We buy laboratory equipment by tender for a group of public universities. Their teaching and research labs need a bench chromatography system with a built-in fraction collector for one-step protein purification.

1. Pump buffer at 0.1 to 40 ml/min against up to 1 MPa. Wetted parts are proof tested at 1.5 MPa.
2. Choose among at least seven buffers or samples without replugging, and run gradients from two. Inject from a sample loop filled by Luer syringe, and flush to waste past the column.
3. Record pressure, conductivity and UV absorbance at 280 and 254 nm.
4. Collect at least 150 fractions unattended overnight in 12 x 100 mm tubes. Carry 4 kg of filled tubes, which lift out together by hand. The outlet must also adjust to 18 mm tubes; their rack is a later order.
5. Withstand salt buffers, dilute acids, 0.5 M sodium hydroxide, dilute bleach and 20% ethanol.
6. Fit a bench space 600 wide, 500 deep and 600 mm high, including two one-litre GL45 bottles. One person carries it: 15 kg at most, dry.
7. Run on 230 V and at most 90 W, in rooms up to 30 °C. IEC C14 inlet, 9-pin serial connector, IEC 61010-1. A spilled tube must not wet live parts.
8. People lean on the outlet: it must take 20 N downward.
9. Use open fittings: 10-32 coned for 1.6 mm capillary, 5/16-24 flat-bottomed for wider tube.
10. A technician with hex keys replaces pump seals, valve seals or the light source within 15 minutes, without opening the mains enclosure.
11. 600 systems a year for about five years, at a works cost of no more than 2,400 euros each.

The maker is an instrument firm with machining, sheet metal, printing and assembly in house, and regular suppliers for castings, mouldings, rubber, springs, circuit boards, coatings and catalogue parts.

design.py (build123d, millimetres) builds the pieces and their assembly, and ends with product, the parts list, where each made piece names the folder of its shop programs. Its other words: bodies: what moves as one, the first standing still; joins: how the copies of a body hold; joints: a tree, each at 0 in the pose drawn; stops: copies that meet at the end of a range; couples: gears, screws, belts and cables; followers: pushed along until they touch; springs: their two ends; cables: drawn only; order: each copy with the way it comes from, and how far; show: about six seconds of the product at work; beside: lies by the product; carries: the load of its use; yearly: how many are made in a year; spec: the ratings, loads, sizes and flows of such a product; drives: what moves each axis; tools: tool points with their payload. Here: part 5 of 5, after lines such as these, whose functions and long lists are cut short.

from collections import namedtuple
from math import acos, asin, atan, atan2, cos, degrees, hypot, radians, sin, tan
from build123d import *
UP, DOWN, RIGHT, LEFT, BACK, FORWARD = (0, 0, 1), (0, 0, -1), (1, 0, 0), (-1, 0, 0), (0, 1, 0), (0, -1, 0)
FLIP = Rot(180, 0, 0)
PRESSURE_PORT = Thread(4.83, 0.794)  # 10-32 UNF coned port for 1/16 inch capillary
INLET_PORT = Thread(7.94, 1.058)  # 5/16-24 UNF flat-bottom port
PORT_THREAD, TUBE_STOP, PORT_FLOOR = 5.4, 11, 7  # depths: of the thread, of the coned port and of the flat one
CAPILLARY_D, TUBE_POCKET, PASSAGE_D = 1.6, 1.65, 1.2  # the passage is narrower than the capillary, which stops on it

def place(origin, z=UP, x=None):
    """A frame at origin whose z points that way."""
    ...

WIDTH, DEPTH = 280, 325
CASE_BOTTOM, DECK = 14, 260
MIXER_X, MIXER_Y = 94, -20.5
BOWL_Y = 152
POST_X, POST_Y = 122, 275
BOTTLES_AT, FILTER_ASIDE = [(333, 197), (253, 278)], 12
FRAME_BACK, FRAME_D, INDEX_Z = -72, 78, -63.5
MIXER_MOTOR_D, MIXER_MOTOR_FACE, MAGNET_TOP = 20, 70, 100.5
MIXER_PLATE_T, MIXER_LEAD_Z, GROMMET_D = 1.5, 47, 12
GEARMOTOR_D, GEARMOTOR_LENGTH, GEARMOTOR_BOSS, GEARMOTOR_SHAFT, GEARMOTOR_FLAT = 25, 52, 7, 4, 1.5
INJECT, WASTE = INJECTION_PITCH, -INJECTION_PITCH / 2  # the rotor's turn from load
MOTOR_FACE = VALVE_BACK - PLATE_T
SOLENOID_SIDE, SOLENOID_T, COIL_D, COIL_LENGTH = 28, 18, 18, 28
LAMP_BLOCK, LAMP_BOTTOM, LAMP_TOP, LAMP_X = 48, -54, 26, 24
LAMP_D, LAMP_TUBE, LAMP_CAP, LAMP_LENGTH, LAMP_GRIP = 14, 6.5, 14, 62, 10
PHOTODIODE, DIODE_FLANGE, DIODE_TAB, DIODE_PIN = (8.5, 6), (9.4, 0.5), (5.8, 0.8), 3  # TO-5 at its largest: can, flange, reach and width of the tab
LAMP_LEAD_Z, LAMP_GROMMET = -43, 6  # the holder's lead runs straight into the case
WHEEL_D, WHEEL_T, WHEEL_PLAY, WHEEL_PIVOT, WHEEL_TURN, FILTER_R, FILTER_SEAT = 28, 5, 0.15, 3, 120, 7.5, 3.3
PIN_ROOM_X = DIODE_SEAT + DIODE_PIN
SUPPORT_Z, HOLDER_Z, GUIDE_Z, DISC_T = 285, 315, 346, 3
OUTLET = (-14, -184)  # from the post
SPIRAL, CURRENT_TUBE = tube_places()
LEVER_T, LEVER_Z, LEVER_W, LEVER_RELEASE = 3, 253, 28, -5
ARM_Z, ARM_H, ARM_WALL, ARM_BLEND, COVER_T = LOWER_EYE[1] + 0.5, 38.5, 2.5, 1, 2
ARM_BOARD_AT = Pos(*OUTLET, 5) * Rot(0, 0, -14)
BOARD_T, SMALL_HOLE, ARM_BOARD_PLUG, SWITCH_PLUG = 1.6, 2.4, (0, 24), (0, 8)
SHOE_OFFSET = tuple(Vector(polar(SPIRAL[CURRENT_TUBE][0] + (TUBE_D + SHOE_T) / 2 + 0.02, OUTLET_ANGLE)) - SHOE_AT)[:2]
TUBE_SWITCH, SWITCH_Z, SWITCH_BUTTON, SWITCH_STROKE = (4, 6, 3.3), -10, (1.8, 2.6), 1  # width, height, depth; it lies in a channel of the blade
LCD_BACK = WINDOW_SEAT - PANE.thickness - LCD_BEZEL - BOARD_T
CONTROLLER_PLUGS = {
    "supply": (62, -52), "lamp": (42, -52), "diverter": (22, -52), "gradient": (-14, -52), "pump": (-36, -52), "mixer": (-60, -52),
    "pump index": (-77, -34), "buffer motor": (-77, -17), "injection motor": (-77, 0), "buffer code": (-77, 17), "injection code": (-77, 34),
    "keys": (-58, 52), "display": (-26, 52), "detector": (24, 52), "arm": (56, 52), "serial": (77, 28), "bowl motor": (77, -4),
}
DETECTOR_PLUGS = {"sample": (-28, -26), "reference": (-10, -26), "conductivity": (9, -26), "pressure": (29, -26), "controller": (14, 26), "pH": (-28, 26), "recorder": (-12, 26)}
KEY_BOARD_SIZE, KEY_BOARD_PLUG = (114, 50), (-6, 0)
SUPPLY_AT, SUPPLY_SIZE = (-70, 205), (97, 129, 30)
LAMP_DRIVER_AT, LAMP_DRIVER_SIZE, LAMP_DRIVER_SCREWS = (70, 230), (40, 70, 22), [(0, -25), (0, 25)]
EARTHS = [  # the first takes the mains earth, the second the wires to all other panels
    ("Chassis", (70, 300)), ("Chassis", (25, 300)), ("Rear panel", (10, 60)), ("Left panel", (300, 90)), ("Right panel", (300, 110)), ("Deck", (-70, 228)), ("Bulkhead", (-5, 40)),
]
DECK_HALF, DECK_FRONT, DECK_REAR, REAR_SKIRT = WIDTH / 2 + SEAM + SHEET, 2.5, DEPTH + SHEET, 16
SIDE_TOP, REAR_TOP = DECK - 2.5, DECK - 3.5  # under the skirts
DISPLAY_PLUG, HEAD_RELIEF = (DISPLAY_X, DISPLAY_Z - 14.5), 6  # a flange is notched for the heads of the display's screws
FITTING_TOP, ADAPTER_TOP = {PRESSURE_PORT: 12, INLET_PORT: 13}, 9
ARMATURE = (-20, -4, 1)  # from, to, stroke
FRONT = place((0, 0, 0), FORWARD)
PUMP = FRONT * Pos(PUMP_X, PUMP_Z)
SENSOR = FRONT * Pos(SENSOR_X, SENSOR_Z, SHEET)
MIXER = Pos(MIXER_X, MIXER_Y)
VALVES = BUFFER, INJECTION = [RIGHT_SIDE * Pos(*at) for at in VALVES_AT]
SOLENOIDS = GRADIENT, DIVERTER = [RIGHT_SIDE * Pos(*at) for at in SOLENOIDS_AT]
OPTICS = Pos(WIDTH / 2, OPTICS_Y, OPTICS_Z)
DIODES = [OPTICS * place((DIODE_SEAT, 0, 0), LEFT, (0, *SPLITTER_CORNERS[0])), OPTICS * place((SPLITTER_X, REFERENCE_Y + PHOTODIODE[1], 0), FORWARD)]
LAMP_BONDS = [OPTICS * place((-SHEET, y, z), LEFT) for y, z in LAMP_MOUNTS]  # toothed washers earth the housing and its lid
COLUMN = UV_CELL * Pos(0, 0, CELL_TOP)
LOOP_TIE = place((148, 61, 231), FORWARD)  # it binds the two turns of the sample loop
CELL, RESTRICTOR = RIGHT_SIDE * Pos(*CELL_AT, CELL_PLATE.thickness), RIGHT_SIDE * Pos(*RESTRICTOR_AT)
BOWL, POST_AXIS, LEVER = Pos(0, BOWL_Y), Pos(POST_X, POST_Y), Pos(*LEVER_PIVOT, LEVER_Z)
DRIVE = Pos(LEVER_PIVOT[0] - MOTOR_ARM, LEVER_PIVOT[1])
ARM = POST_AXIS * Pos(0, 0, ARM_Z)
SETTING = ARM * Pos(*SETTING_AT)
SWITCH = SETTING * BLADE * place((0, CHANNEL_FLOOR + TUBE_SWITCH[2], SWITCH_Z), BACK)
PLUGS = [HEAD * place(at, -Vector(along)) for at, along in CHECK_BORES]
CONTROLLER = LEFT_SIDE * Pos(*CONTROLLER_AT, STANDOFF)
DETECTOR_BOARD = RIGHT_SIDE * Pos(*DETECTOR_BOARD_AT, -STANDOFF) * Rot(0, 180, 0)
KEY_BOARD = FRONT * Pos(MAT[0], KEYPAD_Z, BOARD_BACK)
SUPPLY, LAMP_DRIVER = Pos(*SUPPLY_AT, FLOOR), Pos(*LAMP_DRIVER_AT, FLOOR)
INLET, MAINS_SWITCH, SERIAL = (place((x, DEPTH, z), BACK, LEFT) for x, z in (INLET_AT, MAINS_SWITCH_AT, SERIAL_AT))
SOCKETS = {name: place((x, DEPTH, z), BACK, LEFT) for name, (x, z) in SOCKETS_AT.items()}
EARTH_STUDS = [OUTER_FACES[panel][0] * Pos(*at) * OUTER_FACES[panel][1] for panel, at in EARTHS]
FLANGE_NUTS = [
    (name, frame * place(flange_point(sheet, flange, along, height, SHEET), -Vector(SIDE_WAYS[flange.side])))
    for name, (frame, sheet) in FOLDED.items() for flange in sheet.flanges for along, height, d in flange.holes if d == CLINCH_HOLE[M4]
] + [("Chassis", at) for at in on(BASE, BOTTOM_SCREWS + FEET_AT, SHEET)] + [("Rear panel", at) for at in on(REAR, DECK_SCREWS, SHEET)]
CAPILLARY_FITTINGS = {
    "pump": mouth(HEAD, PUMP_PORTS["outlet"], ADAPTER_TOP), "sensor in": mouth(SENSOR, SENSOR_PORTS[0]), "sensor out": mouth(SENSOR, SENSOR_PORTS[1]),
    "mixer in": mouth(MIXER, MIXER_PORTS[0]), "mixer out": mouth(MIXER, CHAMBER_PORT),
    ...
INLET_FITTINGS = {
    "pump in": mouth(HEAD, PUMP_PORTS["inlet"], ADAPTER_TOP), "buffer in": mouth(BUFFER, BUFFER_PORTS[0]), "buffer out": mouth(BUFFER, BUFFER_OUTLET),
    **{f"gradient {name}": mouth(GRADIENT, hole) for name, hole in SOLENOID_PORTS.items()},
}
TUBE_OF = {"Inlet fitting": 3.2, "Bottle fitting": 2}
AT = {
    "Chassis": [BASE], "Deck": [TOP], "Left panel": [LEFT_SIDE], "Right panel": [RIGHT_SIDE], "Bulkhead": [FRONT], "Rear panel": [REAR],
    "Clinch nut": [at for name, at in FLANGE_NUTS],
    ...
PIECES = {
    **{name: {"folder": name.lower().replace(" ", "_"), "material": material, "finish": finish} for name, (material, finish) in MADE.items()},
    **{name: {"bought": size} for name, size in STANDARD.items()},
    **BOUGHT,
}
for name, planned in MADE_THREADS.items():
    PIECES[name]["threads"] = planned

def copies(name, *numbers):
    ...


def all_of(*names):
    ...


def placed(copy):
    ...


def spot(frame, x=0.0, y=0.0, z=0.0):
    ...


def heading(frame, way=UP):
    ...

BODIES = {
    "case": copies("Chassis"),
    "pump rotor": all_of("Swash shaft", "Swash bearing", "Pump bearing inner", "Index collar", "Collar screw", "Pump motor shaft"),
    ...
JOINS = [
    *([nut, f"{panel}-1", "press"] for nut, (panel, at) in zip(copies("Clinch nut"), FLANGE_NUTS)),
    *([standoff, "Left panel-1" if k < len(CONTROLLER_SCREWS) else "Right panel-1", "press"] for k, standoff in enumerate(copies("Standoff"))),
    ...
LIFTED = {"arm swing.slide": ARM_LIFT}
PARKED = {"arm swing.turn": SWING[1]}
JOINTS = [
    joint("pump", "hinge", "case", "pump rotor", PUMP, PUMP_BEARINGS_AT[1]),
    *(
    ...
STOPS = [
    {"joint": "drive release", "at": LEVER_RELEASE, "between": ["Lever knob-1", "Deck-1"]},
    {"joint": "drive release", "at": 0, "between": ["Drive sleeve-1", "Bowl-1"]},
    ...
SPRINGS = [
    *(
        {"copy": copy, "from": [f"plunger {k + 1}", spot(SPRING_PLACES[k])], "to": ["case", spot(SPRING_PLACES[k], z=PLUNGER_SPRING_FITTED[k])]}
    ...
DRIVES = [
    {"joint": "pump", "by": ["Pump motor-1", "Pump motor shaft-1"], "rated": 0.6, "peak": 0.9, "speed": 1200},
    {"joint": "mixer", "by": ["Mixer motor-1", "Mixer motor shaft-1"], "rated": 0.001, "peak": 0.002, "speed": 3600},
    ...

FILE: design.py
# ---------------------------------------------------------------- Order of assembly


def put(name, *numbers, way=UP, travel=60):
    """Steps for these copies; each comes from the side that way names in its own frame."""
    sides = {}
    for copy in copies(name, *numbers):
        sides.setdefault(tuple(heading(placed(copy), way)), []).append(copy)
    return [{"put": together, "from": list(side), "travel": travel} for side, together in sides.items()]


def put_unit(parts, side, travel=60):
    return [{"put": parts, "from": list(side), "travel": travel}]


def first(copy):
    return [{"put": [copy]}]


def group(name, *steps):
    return [{"group": name, "steps": [step for some in steps for step in some]}]


def bring(name, side, travel):
    return put_unit([f"@{name}"], side, travel)


def nuts_in(panel):
    return put("Clinch nut", *(k + 1 for k, (name, at) in enumerate(FLANGE_NUTS) if name == panel), travel=12)


def span(low, high):
    return range(low, high + 1)


def earth_steps(panel):
    numbers = [k + 1 for k, (name, at) in enumerate(EARTHS) if name == panel]
    return [*put("Earth stud", *numbers, way=DOWN, travel=20), *put("Earth washer", *numbers), *put("Earth nut", *numbers)]


def valve_steps(k, name):
    return [
        *group(f"{name} valve rotor", first(f"{name} rotor-1"), put("Rotor seal", k)),
        *group(f"{name} valve shaft", first(f"Valve shaft-{k}"), put("Drive pin", 2 * k - 1, 2 * k), put("Thrust bearing", k, way=DOWN), put("Disc springs", k, way=DOWN)),
        *group(
            f"{name} valve motor", first(f"Motor plate-{k}"), put_unit([f"Valve motor-{k}", f"Valve motor shaft-{k}"], LEFT), put("Valve motor screw", 2 * k - 1, 2 * k),
            put("Code disc", k), put("Code disc screw", k),
        ),
        *group(
            f"{name} valve drive", first(f"Valve housing-{k}"), put_unit([f"Valve bearing inner-{k}", f"Valve bearing outer-{k}"], LEFT), put("Valve dowel", k),
            bring(f"{name} valve motor", LEFT, 40), put("Motor plate screw", *span(4 * k - 3, 4 * k)), put("Position sensor", k + 1), put("Sensor nut", k + 1),
            bring(f"{name} valve shaft", RIGHT, 60),
        ),
    ]


UPRIGHT_FITTINGS = {5: FORWARD, 12: RIGHT, 15: RIGHT, 16: RIGHT, 18: RIGHT}  # and the side that each comes from
ORDER = [
    *first("Chassis-1"), *nuts_in("Chassis"), *earth_steps("Chassis"), *put("Post stud", way=DOWN, travel=12),
    *put("Foot", way=DOWN, travel=20), *put("Foot screw"), *put("Power supply"), *put("Lamp driver"), *put("Button screw", *span(1, 6)),
    *valve_steps(1, "Buffer"), *valve_steps(2, "Injection"),
    *group("flow cell", first("Flow cell-1"), put("Window seal"), put("Cell window"), put("Window ring")),
    *group("filter wheel", first("Filter wheel-1"), put("Filter", way=DOWN), put("Second filter", way=DOWN)),
    *group(
        "detector", first("Detector housing-1"), put("Cell pin"), put("Photodiode", 1), bring("flow cell", UP, 60), put("Lock nut"),
        put("Aperture", way=DOWN), put("Beam splitter", way=LEFT), put("Photodiode", 2, way=DOWN), put("Diode plug", way=DOWN),
    ),
    *group(
        "optical unit", first("Lamp housing-1"), put("Wheel pivot"), put("Wheel stop"), put("Wheel spring"), put("Wheel washer"), bring("filter wheel", RIGHT, 20),
        bring("detector", RIGHT, 30), put("Detector screw"), put("Lampholder", travel=90), put("Lampholder screw"),
        put("Lamp", travel=80), put("Lamp lid"), put("Lid washer"), put("Button screw", 11, 12, 16, 17),
    ),
    *group("conductivity", first("Conductivity cell-1"), *(put(name, way=DOWN) for name in ("Probe seal", "Electrode", "Temperature probe", "Cell plate"))),
    *group(
        "right side", first("Right panel-1"), nuts_in("Right panel"), earth_steps("Right panel"), put("Standoff", *span(7, 10), way=DOWN), put("Grommet", 1), put("Lamp grommet"),
        bring("Buffer valve drive", LEFT, 30), bring("Injection valve drive", LEFT, 30), put("Housing screw"),
        bring("Buffer valve rotor", RIGHT, 20), bring("Injection valve rotor", RIGHT, 20), *(put(name) for name in ("Buffer head", "Injection head", "Valve washer", "Valve screw")),
        *(put_unit([f"Solenoid valve-{k}", f"Solenoid armature-{k}"], RIGHT) for k in (1, 2)), put("Button screw", *span(7, 10)),
        bring("optical unit", RIGHT, 30), put("Earth washer", *span(8, 10)), put("Restrictor"), put("Optics screw"), bring("conductivity", RIGHT, 30), put("Unit screw", 3, 4),
        put("Detector board"), put("Board screw", *span(7, 10)),
    ),
    *bring("right side", RIGHT, 130),
    *group(
        "left side", first("Left panel-1"), nuts_in("Left panel"), earth_steps("Left panel"),
        put("Standoff", *span(1, 6), way=DOWN), put("Controller board"), put("Board screw", *span(1, 6)),
    ),
    *bring("left side", LEFT, 60), *put("Case screw", *span(17, 20)),
    *group("bowl drive", first("Drive lever-1"), put_unit(["Bowl motor-1", "Bowl motor shaft-1"], DOWN), put("Bowl motor screw")),
    *group("spring post", first("Spring post-1"), put("Spring post nut", 1, way=DOWN)),
    *group(
        "deck", first("Deck-1"), put("Deck standoff", way=DOWN, travel=12), earth_steps("Deck"), [{"put": copies("Corner seal"), "in_place": "poured"}],
        put("Deck seal", way=FORWARD), put("Spill kerb"), put("Spindle"), put("Spindle washer"), put("Spindle screw"),
        put("Pivot stud", way=DOWN), put("Button screw", 13), bring("bowl drive", DOWN, 50), put("Stud washer"), put("Stud clip", way=LEFT, travel=15),
        bring("spring post", DOWN, 20), put("Spring post nut", 2), put("Lever spring", way=RIGHT, travel=20), put("Drive hub"), put("Hub screw"), put("Drive sleeve"),
        put("Lever knob"), put("Unit screw", 5), put("Post collar"), put("Circlip", 2, way=DOWN),
    ),
    *bring("deck", UP, 90),
    *group(
        "pump drive", first("Pump frame-1"), *(put_unit([f"Pump bearing inner-{k}", f"Pump bearing outer-{k}"], FORWARD, 70) for k in (1, 2)),
        put("Swash shaft", travel=80), put("Swash bearing", travel=40), put("Index collar", way=DOWN), put_unit(["Pump motor-1", "Pump motor shaft-1"], BACK),
        put("Pump motor screw"), put("Collar screw"), put("Position sensor", 1), put("Sensor nut", 1),
    ),
    *group(
        "pump ring", first("Pump ring-1"), put("Head dowel"), put("Upper plunger spring", way=DOWN), put("Lower plunger spring", way=DOWN), put("Plunger", way=DOWN, travel=70),
    ),
    *group("pressure sensor", first("Sensor body-1"), put("Pressure capsule", way=DOWN)),
    *group(
        "bulkhead", first("Bulkhead-1"), earth_steps("Bulkhead"), put("Plate nut", travel=12), put("Stud socket"), put("Grommet", 2),
        bring("pump drive", BACK, 30), bring("pump ring", FORWARD, 40), put("Pump screw", *span(1, 4)), bring("pressure sensor", FORWARD, 30), put("Unit screw", 1, 2),
    ),
    *bring("bulkhead", FORWARD, 140), *put("Case screw", *span(1, 8)),
    *group(
        "fascia", first("Fascia-1"), put("Keypad foil"), put("Display pane", way=DOWN), put("Display", way=DOWN), put("Key mat", way=DOWN), put("Key board", way=DOWN),
        put("Small screw", *span(1, 8)), put("Fascia stud", way=DOWN),
    ),
    *group("mixer holder", first("Mixer bar-1"), put("Mixer plate", way=DOWN), put("Plate screw", 1, 2)),
    *bring("fascia", FORWARD, 60), *bring("mixer holder", FORWARD, 40), *put("Plate screw", *span(3, 6)),
    *group("mixer motor", put_unit(["Mixer motor-1", "Mixer motor shaft-1"], UP), put("Magnet holder"), put("Drive magnet")),
    *group("mixer", first("Mixer body-1"), bring("mixer motor", DOWN, 60), put("Mixer motor screw"), put("Stirrer"), put("Mixer seal")),
    {"put": ["@mixer"], "path": [[0, 0, -5], [0, -50, 0]]}, {"put": ["Mixer chamber-1"], "path": [[0, 0, 20], [0, -50, 0]]}, *put("Thumb screw"),
    *(step for k in span(1, len(PLUGS)) for step in group(f"plug {k}", first(f"Head plug-{k}"), put("Plug ring", k, way=DOWN, travel=10))),
    *group(
        "pump head", first("Pump head-1"), put("Plunger seal", way=DOWN), *(put(name) for name in ("Seat ring", "Outlet check valve", "Inlet check valve")),
        *(bring(f"plug {k}", heading(at), 20) for k, at in enumerate(PLUGS, 1)), put("Suction adapter"), put("Capillary adapter", 1), put("Purge plug"),
    ),
    *bring("pump head", FORWARD, 40), *put("Pump screw", 5, 6),
    *group(
        "rear", first("Rear panel-1"), nuts_in("Rear panel"), earth_steps("Rear panel"), put("Mains inlet"), put("Inlet screw"), put("Inlet nut"), put("Mains switch"),
        put("Serial socket", way=DOWN), put("Jack screw"), put("Signal socket"), put("Socket nut"),
    ),
    {"put": ["@rear"], "path": [[0, 0, DECK - REAR_SKIRT - REAR_TOP - 0.5], [0, 50, 0]]}, *put("Case screw", *span(9, 16)), *put("Post", travel=260), *put("Post screw", travel=12),
    *group(
        "bowl", first("Bowl-1"), put("Bowl bush", way=DOWN), put("Circlip", 1),
        put("Tube support", travel=90), put("Tube holder"), put("Tube guide"), put("Test tube", travel=110),
    ),
    *put("Thrust washer"), *bring("bowl", UP, 280),
    *group("tube sensor", first("Sensor shoe-1"), put_unit(["Tube switch-1", "Switch button-1"], heading(SWITCH), 10)),
    *group("arm cover", first("Arm cover-1"), put("Arm board"), put("Small screw", 9, 10), bring("tube sensor", DOWN, 30)),
    *group(
        "arm", first("Arm-1"), put("Arm bush", travel=70), put("Tubing holder"), put("Lead grommet", travel=10), put("Setting spindle", way=DOWN, travel=70),
        put("Friction ring"), put("Setting knob"), bring("arm cover", DOWN, 50), put("Cover screw"), put("Shoe screw"), put("Arm spring"),
    ),
    *group("bracket", first("Arm bracket-1"), bring("arm", FORWARD, 60), put("Stop pin"), put("Guide screw")),
    *bring("bracket", UP, 160), *put("Key screw"), *put("Lock knob"),
    *group("column holder", first("Holder clamp-1"), put("Holder blade"), put("Button screw", 14, 15)),
    *bring("column holder", UP, 60), *put("Clamp screw"), *put("Arm plug"),
    *put_unit(["Column-1", "Column cap-1"], UP),
    *put("Capillary adapter", 2, 3, 4, travel=10), *(step for name in TUBE_OF for step in put(name, travel=10)), *put("Stop plug", travel=10), *put("Fill port", travel=10),
    *put("Capillary fitting", *(k for k in span(1, len(CAPILLARY_FITTINGS)) if k not in (*UPRIGHT_FITTINGS, 19)), travel=10),
    {"put": copies("Capillary fitting", 19), "path": [[0, -10, 0], [60, 0, 0]]},  # between the lamp housing and the diverter valve
    *({"put": copies("Capillary fitting", k), "path": [[0, 0, 10], list(Vector(side) * 60)]} for k, side in UPRIGHT_FITTINGS.items()),
    {"put": copies("Loop tie"), "in_place": "tied"},
    *put("Bottle"), {"put": copies("Inlet filter"), "path": [[FILTER_ASIDE, FILTER_ASIDE, 0], [0, 0, 240]]}, *put("Bottle cap"),
]

# ---------------------------------------------------------------- Tubing and leads


def end_at(frame, z=0.0, lead=8, body="case"):
    """The end of a run on that frame, and a point straight out from it."""
    return [(body, spot(frame, z=z)), (body, spot(frame, z=z + lead))]


def port_end(name, lead=6):
    frame, kind = (CAPILLARY_FITTINGS[name], PRESSURE_PORT) if name in CAPILLARY_FITTINGS else (INLET_FITTINGS[name], INLET_PORT)
    return end_at(frame, FITTING_TOP[kind] - 1, lead)


def run(d, finish, start, *route):
    """A tube or lead from one end through points to the other."""
    points = [*start, *(p if isinstance(p[0], str) else ("case", p) for p in route[:-1]), *reversed(route[-1])]
    places = [Vector(p) for body, p in points]
    legs = [(b - a).normalized() for a, b in zip(places, places[1:])]
    ways = [legs[0], legs[0], *((a + b).normalized() for a, b in zip(legs[1:-2], legs[2:-1])), legs[-1], legs[-1]]
    return {"d": d, "finish": finish, "through": [[body, list(p), [round(v, 3) for v in way]] for (body, p), way in zip(points, ways)]}


def capillary(start, *route):
    return run(CAPILLARY_D, "#5fae5a plastic", start, *route)


def inlet_tube(start, *route, finish="#8f9cc4 plastic"):
    return run(TUBE_OF["Inlet fitting"], finish, start, *route)


def bottle_tube(start, *route):
    return run(TUBE_OF["Bottle fitting"], CLEAR_TUBE, start, *route)


def waste_tube(start, *route):
    return run(CAPILLARY_D, CLEAR_TUBE, start, *route)


def lead(d, start, *route, finish="black rubber"):
    return run(d, finish, start, *route)


def controller(name, out=22):
    return end_at(CONTROLLER * Pos(*CONTROLLER_PLUGS[name]), BOARD_T, out)


def detector(name, out=18):
    return end_at(DETECTOR_BOARD * Pos(*DETECTOR_PLUGS[name]), BOARD_T, out)


def behind(frame, z, x=0.0, y=0.0, out=12):
    return end_at(frame * Pos(x, y, z) * FLIP, 0, out)


def supply(x):
    return end_at(SUPPLY * Pos(x, SUPPLY_SIZE[1] / 2 - 6), SUPPLY_SIZE[2] - 10, 14)


def filter_end(k):
    return end_at(AT["Inlet filter"][k], 22, 20)


def waste(x):
    """The waste tubes run under the case and out at the rear."""
    return end_at(place((x, DEPTH + 30, 1), FORWARD))


def over_bottle(k, z):
    return (*BOTTLES_AT[k], z)


EARTH_WIRE, CLEAR_TUBE = "#9ab820 plastic", "#d5d8d4 plastic"
EARTH, BOND, *PANEL_EARTHS = (end_at(stud, 12, 12) for stud in EARTH_STUDS)
BOND_WAYS = [[(20, 296, 52)], [(0, 300, 76), (-70, 300, 90)], [(40, 262, 92), (84, 290, 112)], [(10, 270, 90), (-50, 236, 190)], [(8, 270, 50), (-6, 200, 24), (-6, 70, 26)]]
TUBING = [
    bottle_tube(filter_end(1), over_bottle(1, 200), over_bottle(1, 235), (222, 235, 315), (186, 165, 345), (170, 105, 270),
                (176, 72, 170), (162, 62, 125), port_end("buffer in", 10)),
    bottle_tube(filter_end(0), over_bottle(0, 200), over_bottle(0, 235), (296, 175, 345), (228, 150, 385), (178, 135, 300),
                (176, 132, 185), (160, 126, 164), port_end("gradient closed")),
    inlet_tube(port_end("buffer out"), (201, 91, 76), (199, 103, 103), port_end("gradient open")),
    inlet_tube(
        port_end("gradient common", 4), (158, 72, 112), (172, 58, 92), (166, 52, 40), (146, 56, 9), (100, 62, 5), (-40, 55, 5),
        (-84, 2, 5), (-120, -24, 16), (-133, -37, 46), port_end("pump in"),
        finish="clear",
    ),
    capillary(port_end("pump"), (-4, -31, 129), port_end("sensor in")),
    capillary(port_end("sensor out"), (60, -31, 64), (70, -48, 68), (82, -56, 78), port_end("mixer in", 4)),
    capillary(port_end("mixer out", 4), (106, -24, 171), (133, -23, 171), (151, 8, 156), (154, 52, 131), (154, 76, 125), port_end("valve pump", 3)),
    capillary(
        port_end("valve loop out"), (154, 120, 207), (152, 94, 228), spot(LOOP_TIE, 0.8), (149, 38, 222), (147, 36, 200), (145, 60, 194), (145, 76, 220),
        spot(LOOP_TIE, -0.8), (147, 42, 226), (152, 30, 198), (154, 38, 160), port_end("valve loop in"),
    ),
    capillary(port_end("valve column", 3), (166, 120, 152), (171, 108, 190), (158, 76, 228), (156, 84, 285), (174, 102, 358),
              (212, 125, 405), (247, 142, 419), (263, 155, 385), (241, 165, 293), port_end("column", 20)),
    capillary(port_end("uv out"), (224, 158, 12), (214, 138, 4), (178, 130, 8), port_end("cell in", 5)),
    capillary(port_end("cell out"), (150, 142, 112), (146, 166, 118), (146, 232, 110), (152, 274, 98), port_end("restrictor in")),
    capillary(port_end("restrictor out"), (162, 322, 40), (164, 296, 26), (160, 226, 24), (152, 193, 36), port_end("diverter common")),
    capillary(
        port_end("diverter closed"), (152, 250, 130), (154, 274, 200), (156, 300, 270), (163, 310, 350),
        ("bracket", (160, 308, 432)), ("bracket", (186, 286, 452)), ("bracket", (212, 240, 488)),
        ("arm", (172, 180, 516)), ("arm", (130, 128, 492)), end_at(ARM * Pos(*OUTLET), ARM_H + 12, 6, "arm"),
    ),
    waste_tube(port_end("valve waste"), (164, 50, 184), (175, 76, 178), (175, 124, 142), (170, 144, 100), (168, 144, 30), (148, 154, 7), (112, 205, 4), (80, 330, 2), waste(80)),
    waste_tube(port_end("valve bypass"), (186, 106, 156), (179, 132, 132), (174, 145, 96), (172, 145, 28), (150, 158, 5), (116, 209, 3), (86, 330, 2), waste(86)),
    waste_tube(port_end("diverter open"), (194, 240, 36), (174, 242, 9), (130, 250, 3), (91, 270, 2), (90, 330, 2), waste(90)),
]

# Supply rails and what they feed:
#   mains 100-240 V, 90 VA: fused inlet, rocker switch in the live core, power supply, all by insulated receptacles or under a cover;
#     earth to a chassis stud and the supply, from a second stud to each panel, and from the right panel's stud to the lamp housing
#   24 V 3.2 A: power supply to the controller, through its fuse
#     pump motor 1.5 A and mixer motor 0.16 A (0.5 W): stepper drivers A1 and A2, each with an enable of its own, leads "pump" and "mixer"
#     valve motors and bowl motor, 0.6 A peak each: bridges U4 to U6, which drive both ways and brake, leads "buffer motor", "injection motor" and "bowl motor"
#     solenoid valves 0.1 A each and lamp driver 0.25 A: switches Q1 to Q3, leads "gradient", "diverter" and "lamp"; the driver feeds the lampholder
#   5 V 0.5 A: step-down converter U3 on the controller
#     three position sensors, display, key board, arm board (drop sensor and tube switch) and serial port: one lead each to the processor U1
#     detector board, lead "detector", pressure capsule, conductivity cell with its probe, pH and recorder sockets
#   The bowl steps from tube to tube at 15 degrees a second, and is braked within 1.5 mm when the next tube closes the switch in the shoe.
#   The End key puts the stepper drivers to sleep directly. It, the pressure limit and the watchdog make the processor drop every output;
#   the diverter then falls back to waste.
LEADS = [
    lead(2.4, behind(INLET, -24, 7, -8), (66, 278, 80), behind(MAINS_SWITCH, -17.1, -3), finish="brown rubber"),
    lead(2.4, behind(MAINS_SWITCH, -17.1, 3), (30, 282, 80), (-45, 272, 72), supply(-2), finish="brown rubber"),
    lead(2.4, behind(INLET, -24, -7, -8), (80, 274, 70), (0, 278, 66), (-62, 278, 68), supply(-14), finish="blue rubber"),
    lead(2.4, behind(INLET, -24, 0, 8), (78, 278, 88), (70, 292, 60), EARTH, finish=EARTH_WIRE),
    lead(2.4, EARTH, (52, 286, 52), (-36, 276, 58), supply(14), finish=EARTH_WIRE),
    *(lead(2.4, BOND, *way, stud, finish=EARTH_WIRE) for way, stud in zip(BOND_WAYS, PANEL_EARTHS)),
    lead(2.4, PANEL_EARTHS[2], (108, 262, 104), (112, 196, 74), end_at(LAMP_BONDS[2], 4.8, 10), finish=EARTH_WIRE),
    lead(4, supply(-36), (-98, 280, 84), (-90, 262, 108), controller("supply"), finish="red rubber"),
    lead(4.5, controller("pump"), (-80, 156, 108), behind(PUMP, FRAME_BACK - 56, out=14)),
    lead(3, controller("mixer"), (-95, 146, 135), (-20, 140, 120), (20, 70, 44), (80, 26, 32), (MIXER_X, 8, MIXER_LEAD_Z),
         (MIXER_X, -7, MIXER_LEAD_Z), behind(MIXER, MIXER_MOTOR_FACE - 15, y=-4, out=2)),
    lead(2.5, controller("pump index"), (-84, 96, 160), end_at(AT["Position sensor"][0], 30)),
    lead(3, controller("buffer motor"), (-40, 116, 150), (2, 96, 90), behind(BUFFER, MOTOR_FACE - GEARMOTOR_LENGTH)),
    lead(3, controller("injection motor"), (-30, 104, 170), behind(INJECTION, MOTOR_FACE - GEARMOTOR_LENGTH)),
    lead(2.5, controller("buffer code"), (0, 118, 180), (64, 104, 134), (96, 88, 126), end_at(AT["Position sensor"][1], 30)),
    lead(2.5, controller("injection code"), (0, 110, 215), (88, 88, 234), end_at(AT["Position sensor"][2], 30)),
    lead(2.5, controller("gradient"), (0, 160, 116), behind(GRADIENT, -COIL_LENGTH)),
    lead(2.5, controller("diverter"), (-20, 222, 110), (60, 238, 60), behind(DIVERTER, -COIL_LENGTH)),
    lead(3, controller("lamp"), (0, 244, 100), (52, 256, 66), end_at(LAMP_DRIVER * Pos(-8, 29), LAMP_DRIVER_SIZE[2] - 10, 16)),
    lead(
        3, end_at(LAMP_DRIVER * Pos(8, 29), LAMP_DRIVER_SIZE[2] - 10, 16), (88, 232, 58), (100, 186, 44), spot(AT["Lamp grommet"][0], z=-18),
        end_at(OPTICS * place((LAMP_X, 0, LAMP_LEAD_Z), LEFT), LAMP_D / 2, 20),
    ),
    lead(3, controller("bowl motor"), (-50, 282, 168), end_at(DRIVE * Pos(0, 0, LEVER_Z - GEARMOTOR_LENGTH) * FLIP, 0, 12, "lever")),
    lead(1.2, controller("display"), (-80, 120, 232), (-68, 50, 216), behind(FRONT * Pos(*DISPLAY_PLUG), LCD_BACK - 8), finish="grey rubber"),
    lead(4, controller("keys"), (-60, 110, 226), (30, 55, 222), behind(KEY_BOARD * Pos(*KEY_BOARD_PLUG), 0, out=22), finish="grey rubber"),
    lead(4.5, controller("detector"), (0, 204, 220), detector("controller"), finish="grey rubber"),
    lead(3.5, controller("serial"), (-72, 280, 197), behind(SERIAL, -12), finish="grey rubber"),
    lead(3.5, controller("arm"), (0, 256, 230), (84, 268, 222), (99, 284, 218), behind(SOCKETS["arm"], -14, out=10)),
    lead(3, detector("pH"), (60, 250, 212), behind(SOCKETS["pH"], -14)),
    lead(3, detector("recorder"), (74, 236, 208), behind(SOCKETS["recorder"], -14)),
    lead(3, detector("pressure"), (70, 150, 146), (36, 60, 112), behind(SENSOR, 0)),
    lead(3.5, detector("conductivity"), (92, 180, 130), (94, 146, 72), behind(CELL, -4)),
    lead(2.5, detector("reference"), (98, 210, 140), (110, 204, 98), (126, 202, 85), (138, 202, 85), (160, 202, 85), (188, 203, 81), behind(DIODES[1], -DIODE_PIN, out=10)),
    lead(
        2.5, detector("sample"), (92, 230, 140), (104, 208, 90), (124, 206, 83), (138, 206, 83), (160, 206, 83), (216, 206, 79),
        end_at(OPTICS * place((PIN_ROOM_X, 2.54, 0), BACK), 0, 22),
    ),
    lead(
        1.4, end_at(SETTING * Pos(*SHOE_OFFSET), SWITCH_Z + TUBE_SWITCH[1] / 2, 9, "shoe"), ("arm", spot(ARM, -2, -188, 3.6)), ("arm", spot(ARM, 0.5, -185, 10)),
        ("arm", spot(ARM, -5, -177, 19)), end_at(ARM * ARM_BOARD_AT * Pos(*SWITCH_PLUG), BOARD_T, 9, "arm"),
    ),
    lead(
        3.5, end_at(ARM * ARM_BOARD_AT * Pos(*ARM_BOARD_PLUG), BOARD_T, 8, "arm"), ("arm", spot(ARM, 3, -148, 22)),
        ("arm", spot(ARM, 8, -130, 22)), ("arm", spot(ARM, 12, -95, 22)),
        ("arm", spot(ARM, 2, -62, 22)), ("arm", spot(ARM, -7.8, -34, 22)), ("arm", spot(ARM, -2, -15, 22)), ("arm", spot(ARM, 9, -12, 22)), ("arm", spot(ARM, 22, -12, 22)),
        ("arm", spot(ARM, 32, 4, -4)), ("bracket", spot(POST_AXIS, 23, 24, 388)), ("bracket", spot(POST_AXIS, 19, 29, 430)), ("bracket", spot(POST_AXIS, 19, 29, 470)),
        ("bracket", spot(POST_AXIS, 13, 42, 484)), ("bracket", spot(POST_AXIS, 0, 55, 462)), (108, 345, 380), (104, 378, 262), end_at(SOCKETS["arm"], 30, 12),
    ),
]

# ---------------------------------------------------------------- At work


def at_tube(k, clear=0.0):
    """Bowl and arm angles that bring tube k under the outlet."""
    r, angle = SPIRAL[k]
    post, arm = Vector(POST_X, POST_Y - BOWL_Y), hypot(*OUTLET)
    opening = [acos((post.length**2 + arm**2 - radius**2) / (2 * post.length * arm)) for radius in (SPIRAL[CURRENT_TUBE][0], r + clear)]
    swing = degrees(opening[1] - opening[0])
    outlet = post + Vector(OUTLET).rotate(Axis.Z, swing)
    return {"bowl": round(degrees(atan2(outlet.Y, outlet.X)) - angle, 2), "arm swing.turn": round(swing, 2)}


SHOW = [
    {"move": {"buffer valve": 180, "injection valve": INJECT, "gradient valve": ARMATURE[2], "diverter valve": ARMATURE[2]}, "seconds": 0.8},
    *({"move": {**at_tube(CURRENT_TUBE + n, 0.3), "pump": 360 * n, "mixer": 1080 * n}, "seconds": 0.6} for n in (1, 2)),
    {"move": {**at_tube(CURRENT_TUBE + 26, 0.3), "pump": 2880, "mixer": 8640}, "seconds": 2.4, "steady": True},
    {"move": {"diverter valve": 0, "injection valve": 0, **LIFTED}, "seconds": 0.5},
    {"move": {"wavelength": WHEEL_TURN, **PARKED}, "seconds": 0.9},
    {"move": {"arm swing.slide": 0, "lock knob": 180}, "seconds": 0.4},
    {"move": {"arm height": 22}, "seconds": 0.4},
]

WORKING_BAR, PROOF_BAR = 10, 15


def flow(inlet, outlet, bar=WORKING_BAR, **states):
    """Buffer from inside one fitting to inside another."""
    fittings = {**CAPILLARY_FITTINGS, **INLET_FITTINGS, "uv in": COLUMN}
    return {"of": "water", "bar": bar, "in": spot(fittings[inlet], z=-PORT_THREAD), "out": spot(fittings[outlet], z=-PORT_THREAD), "bore": 0.75, **states}


FLOWS = [
    flow("buffer in", "buffer out", 0.1, open={"buffer valve": 0}, shut={"buffer valve": 45}),
    flow("pump in", "pump"),
    flow("sensor in", "sensor out"),
    flow("mixer in", "mixer out"),
    flow("valve pump", "valve column", open={"injection valve": 0}, shut={"injection valve": INJECT}),
    flow("valve pump", "valve loop in", open={"injection valve": INJECT}, shut={"injection valve": 0}),
    flow("valve pump", "valve bypass", open={"injection valve": WASTE}, shut={"injection valve": 0}),
    flow("uv in", "uv out", 2),
    flow("cell in", "cell out", 2),
]

product = {
    "name": "Chromatography system with fraction collector",
    "yearly": 600,
    "pieces": PIECES,
    "bodies": BODIES,
    "joins": JOINS,
    "joints": JOINTS,
    "stops": STOPS,
    "couples": [{"follows": "drive sleeve", "drive": "bowl", "between": ["Drive sleeve-1", "Bowl-1"], "friction": True}],
    "followers": [{"joint": f"plunger {k}", "between": [f"Plunger-{k}", "Swash bearing-1"], "toward": -1} for k in (1, 2, 3)],
    "springs": SPRINGS,
    "drives": DRIVES,
    "tools": [{"on": "Tube support-1", "at": [0, BOWL_Y, SUPPORT_Z + DISC_T], "payload_kg": 4}],
    "cables": TUBING + LEADS,
    "order": ORDER,
    "show": SHOW,
    "carries": [{"on": ["Tube support-1"], "newtons": 40}],
    "beside": all_of("Bottle", "Bottle cap", "Inlet filter"),
    "spec": {
        "size": [None, None, 530],
        "grams": 13000,  # dry, without tubes and bottles
        "volts": 230,
        "watts": 90,
        "flows": FLOWS,
        "loads": [{"in": copy, "bar": PROOF_BAR} for copy in all_of("Pump head", "Mixer chamber")],
    },
}
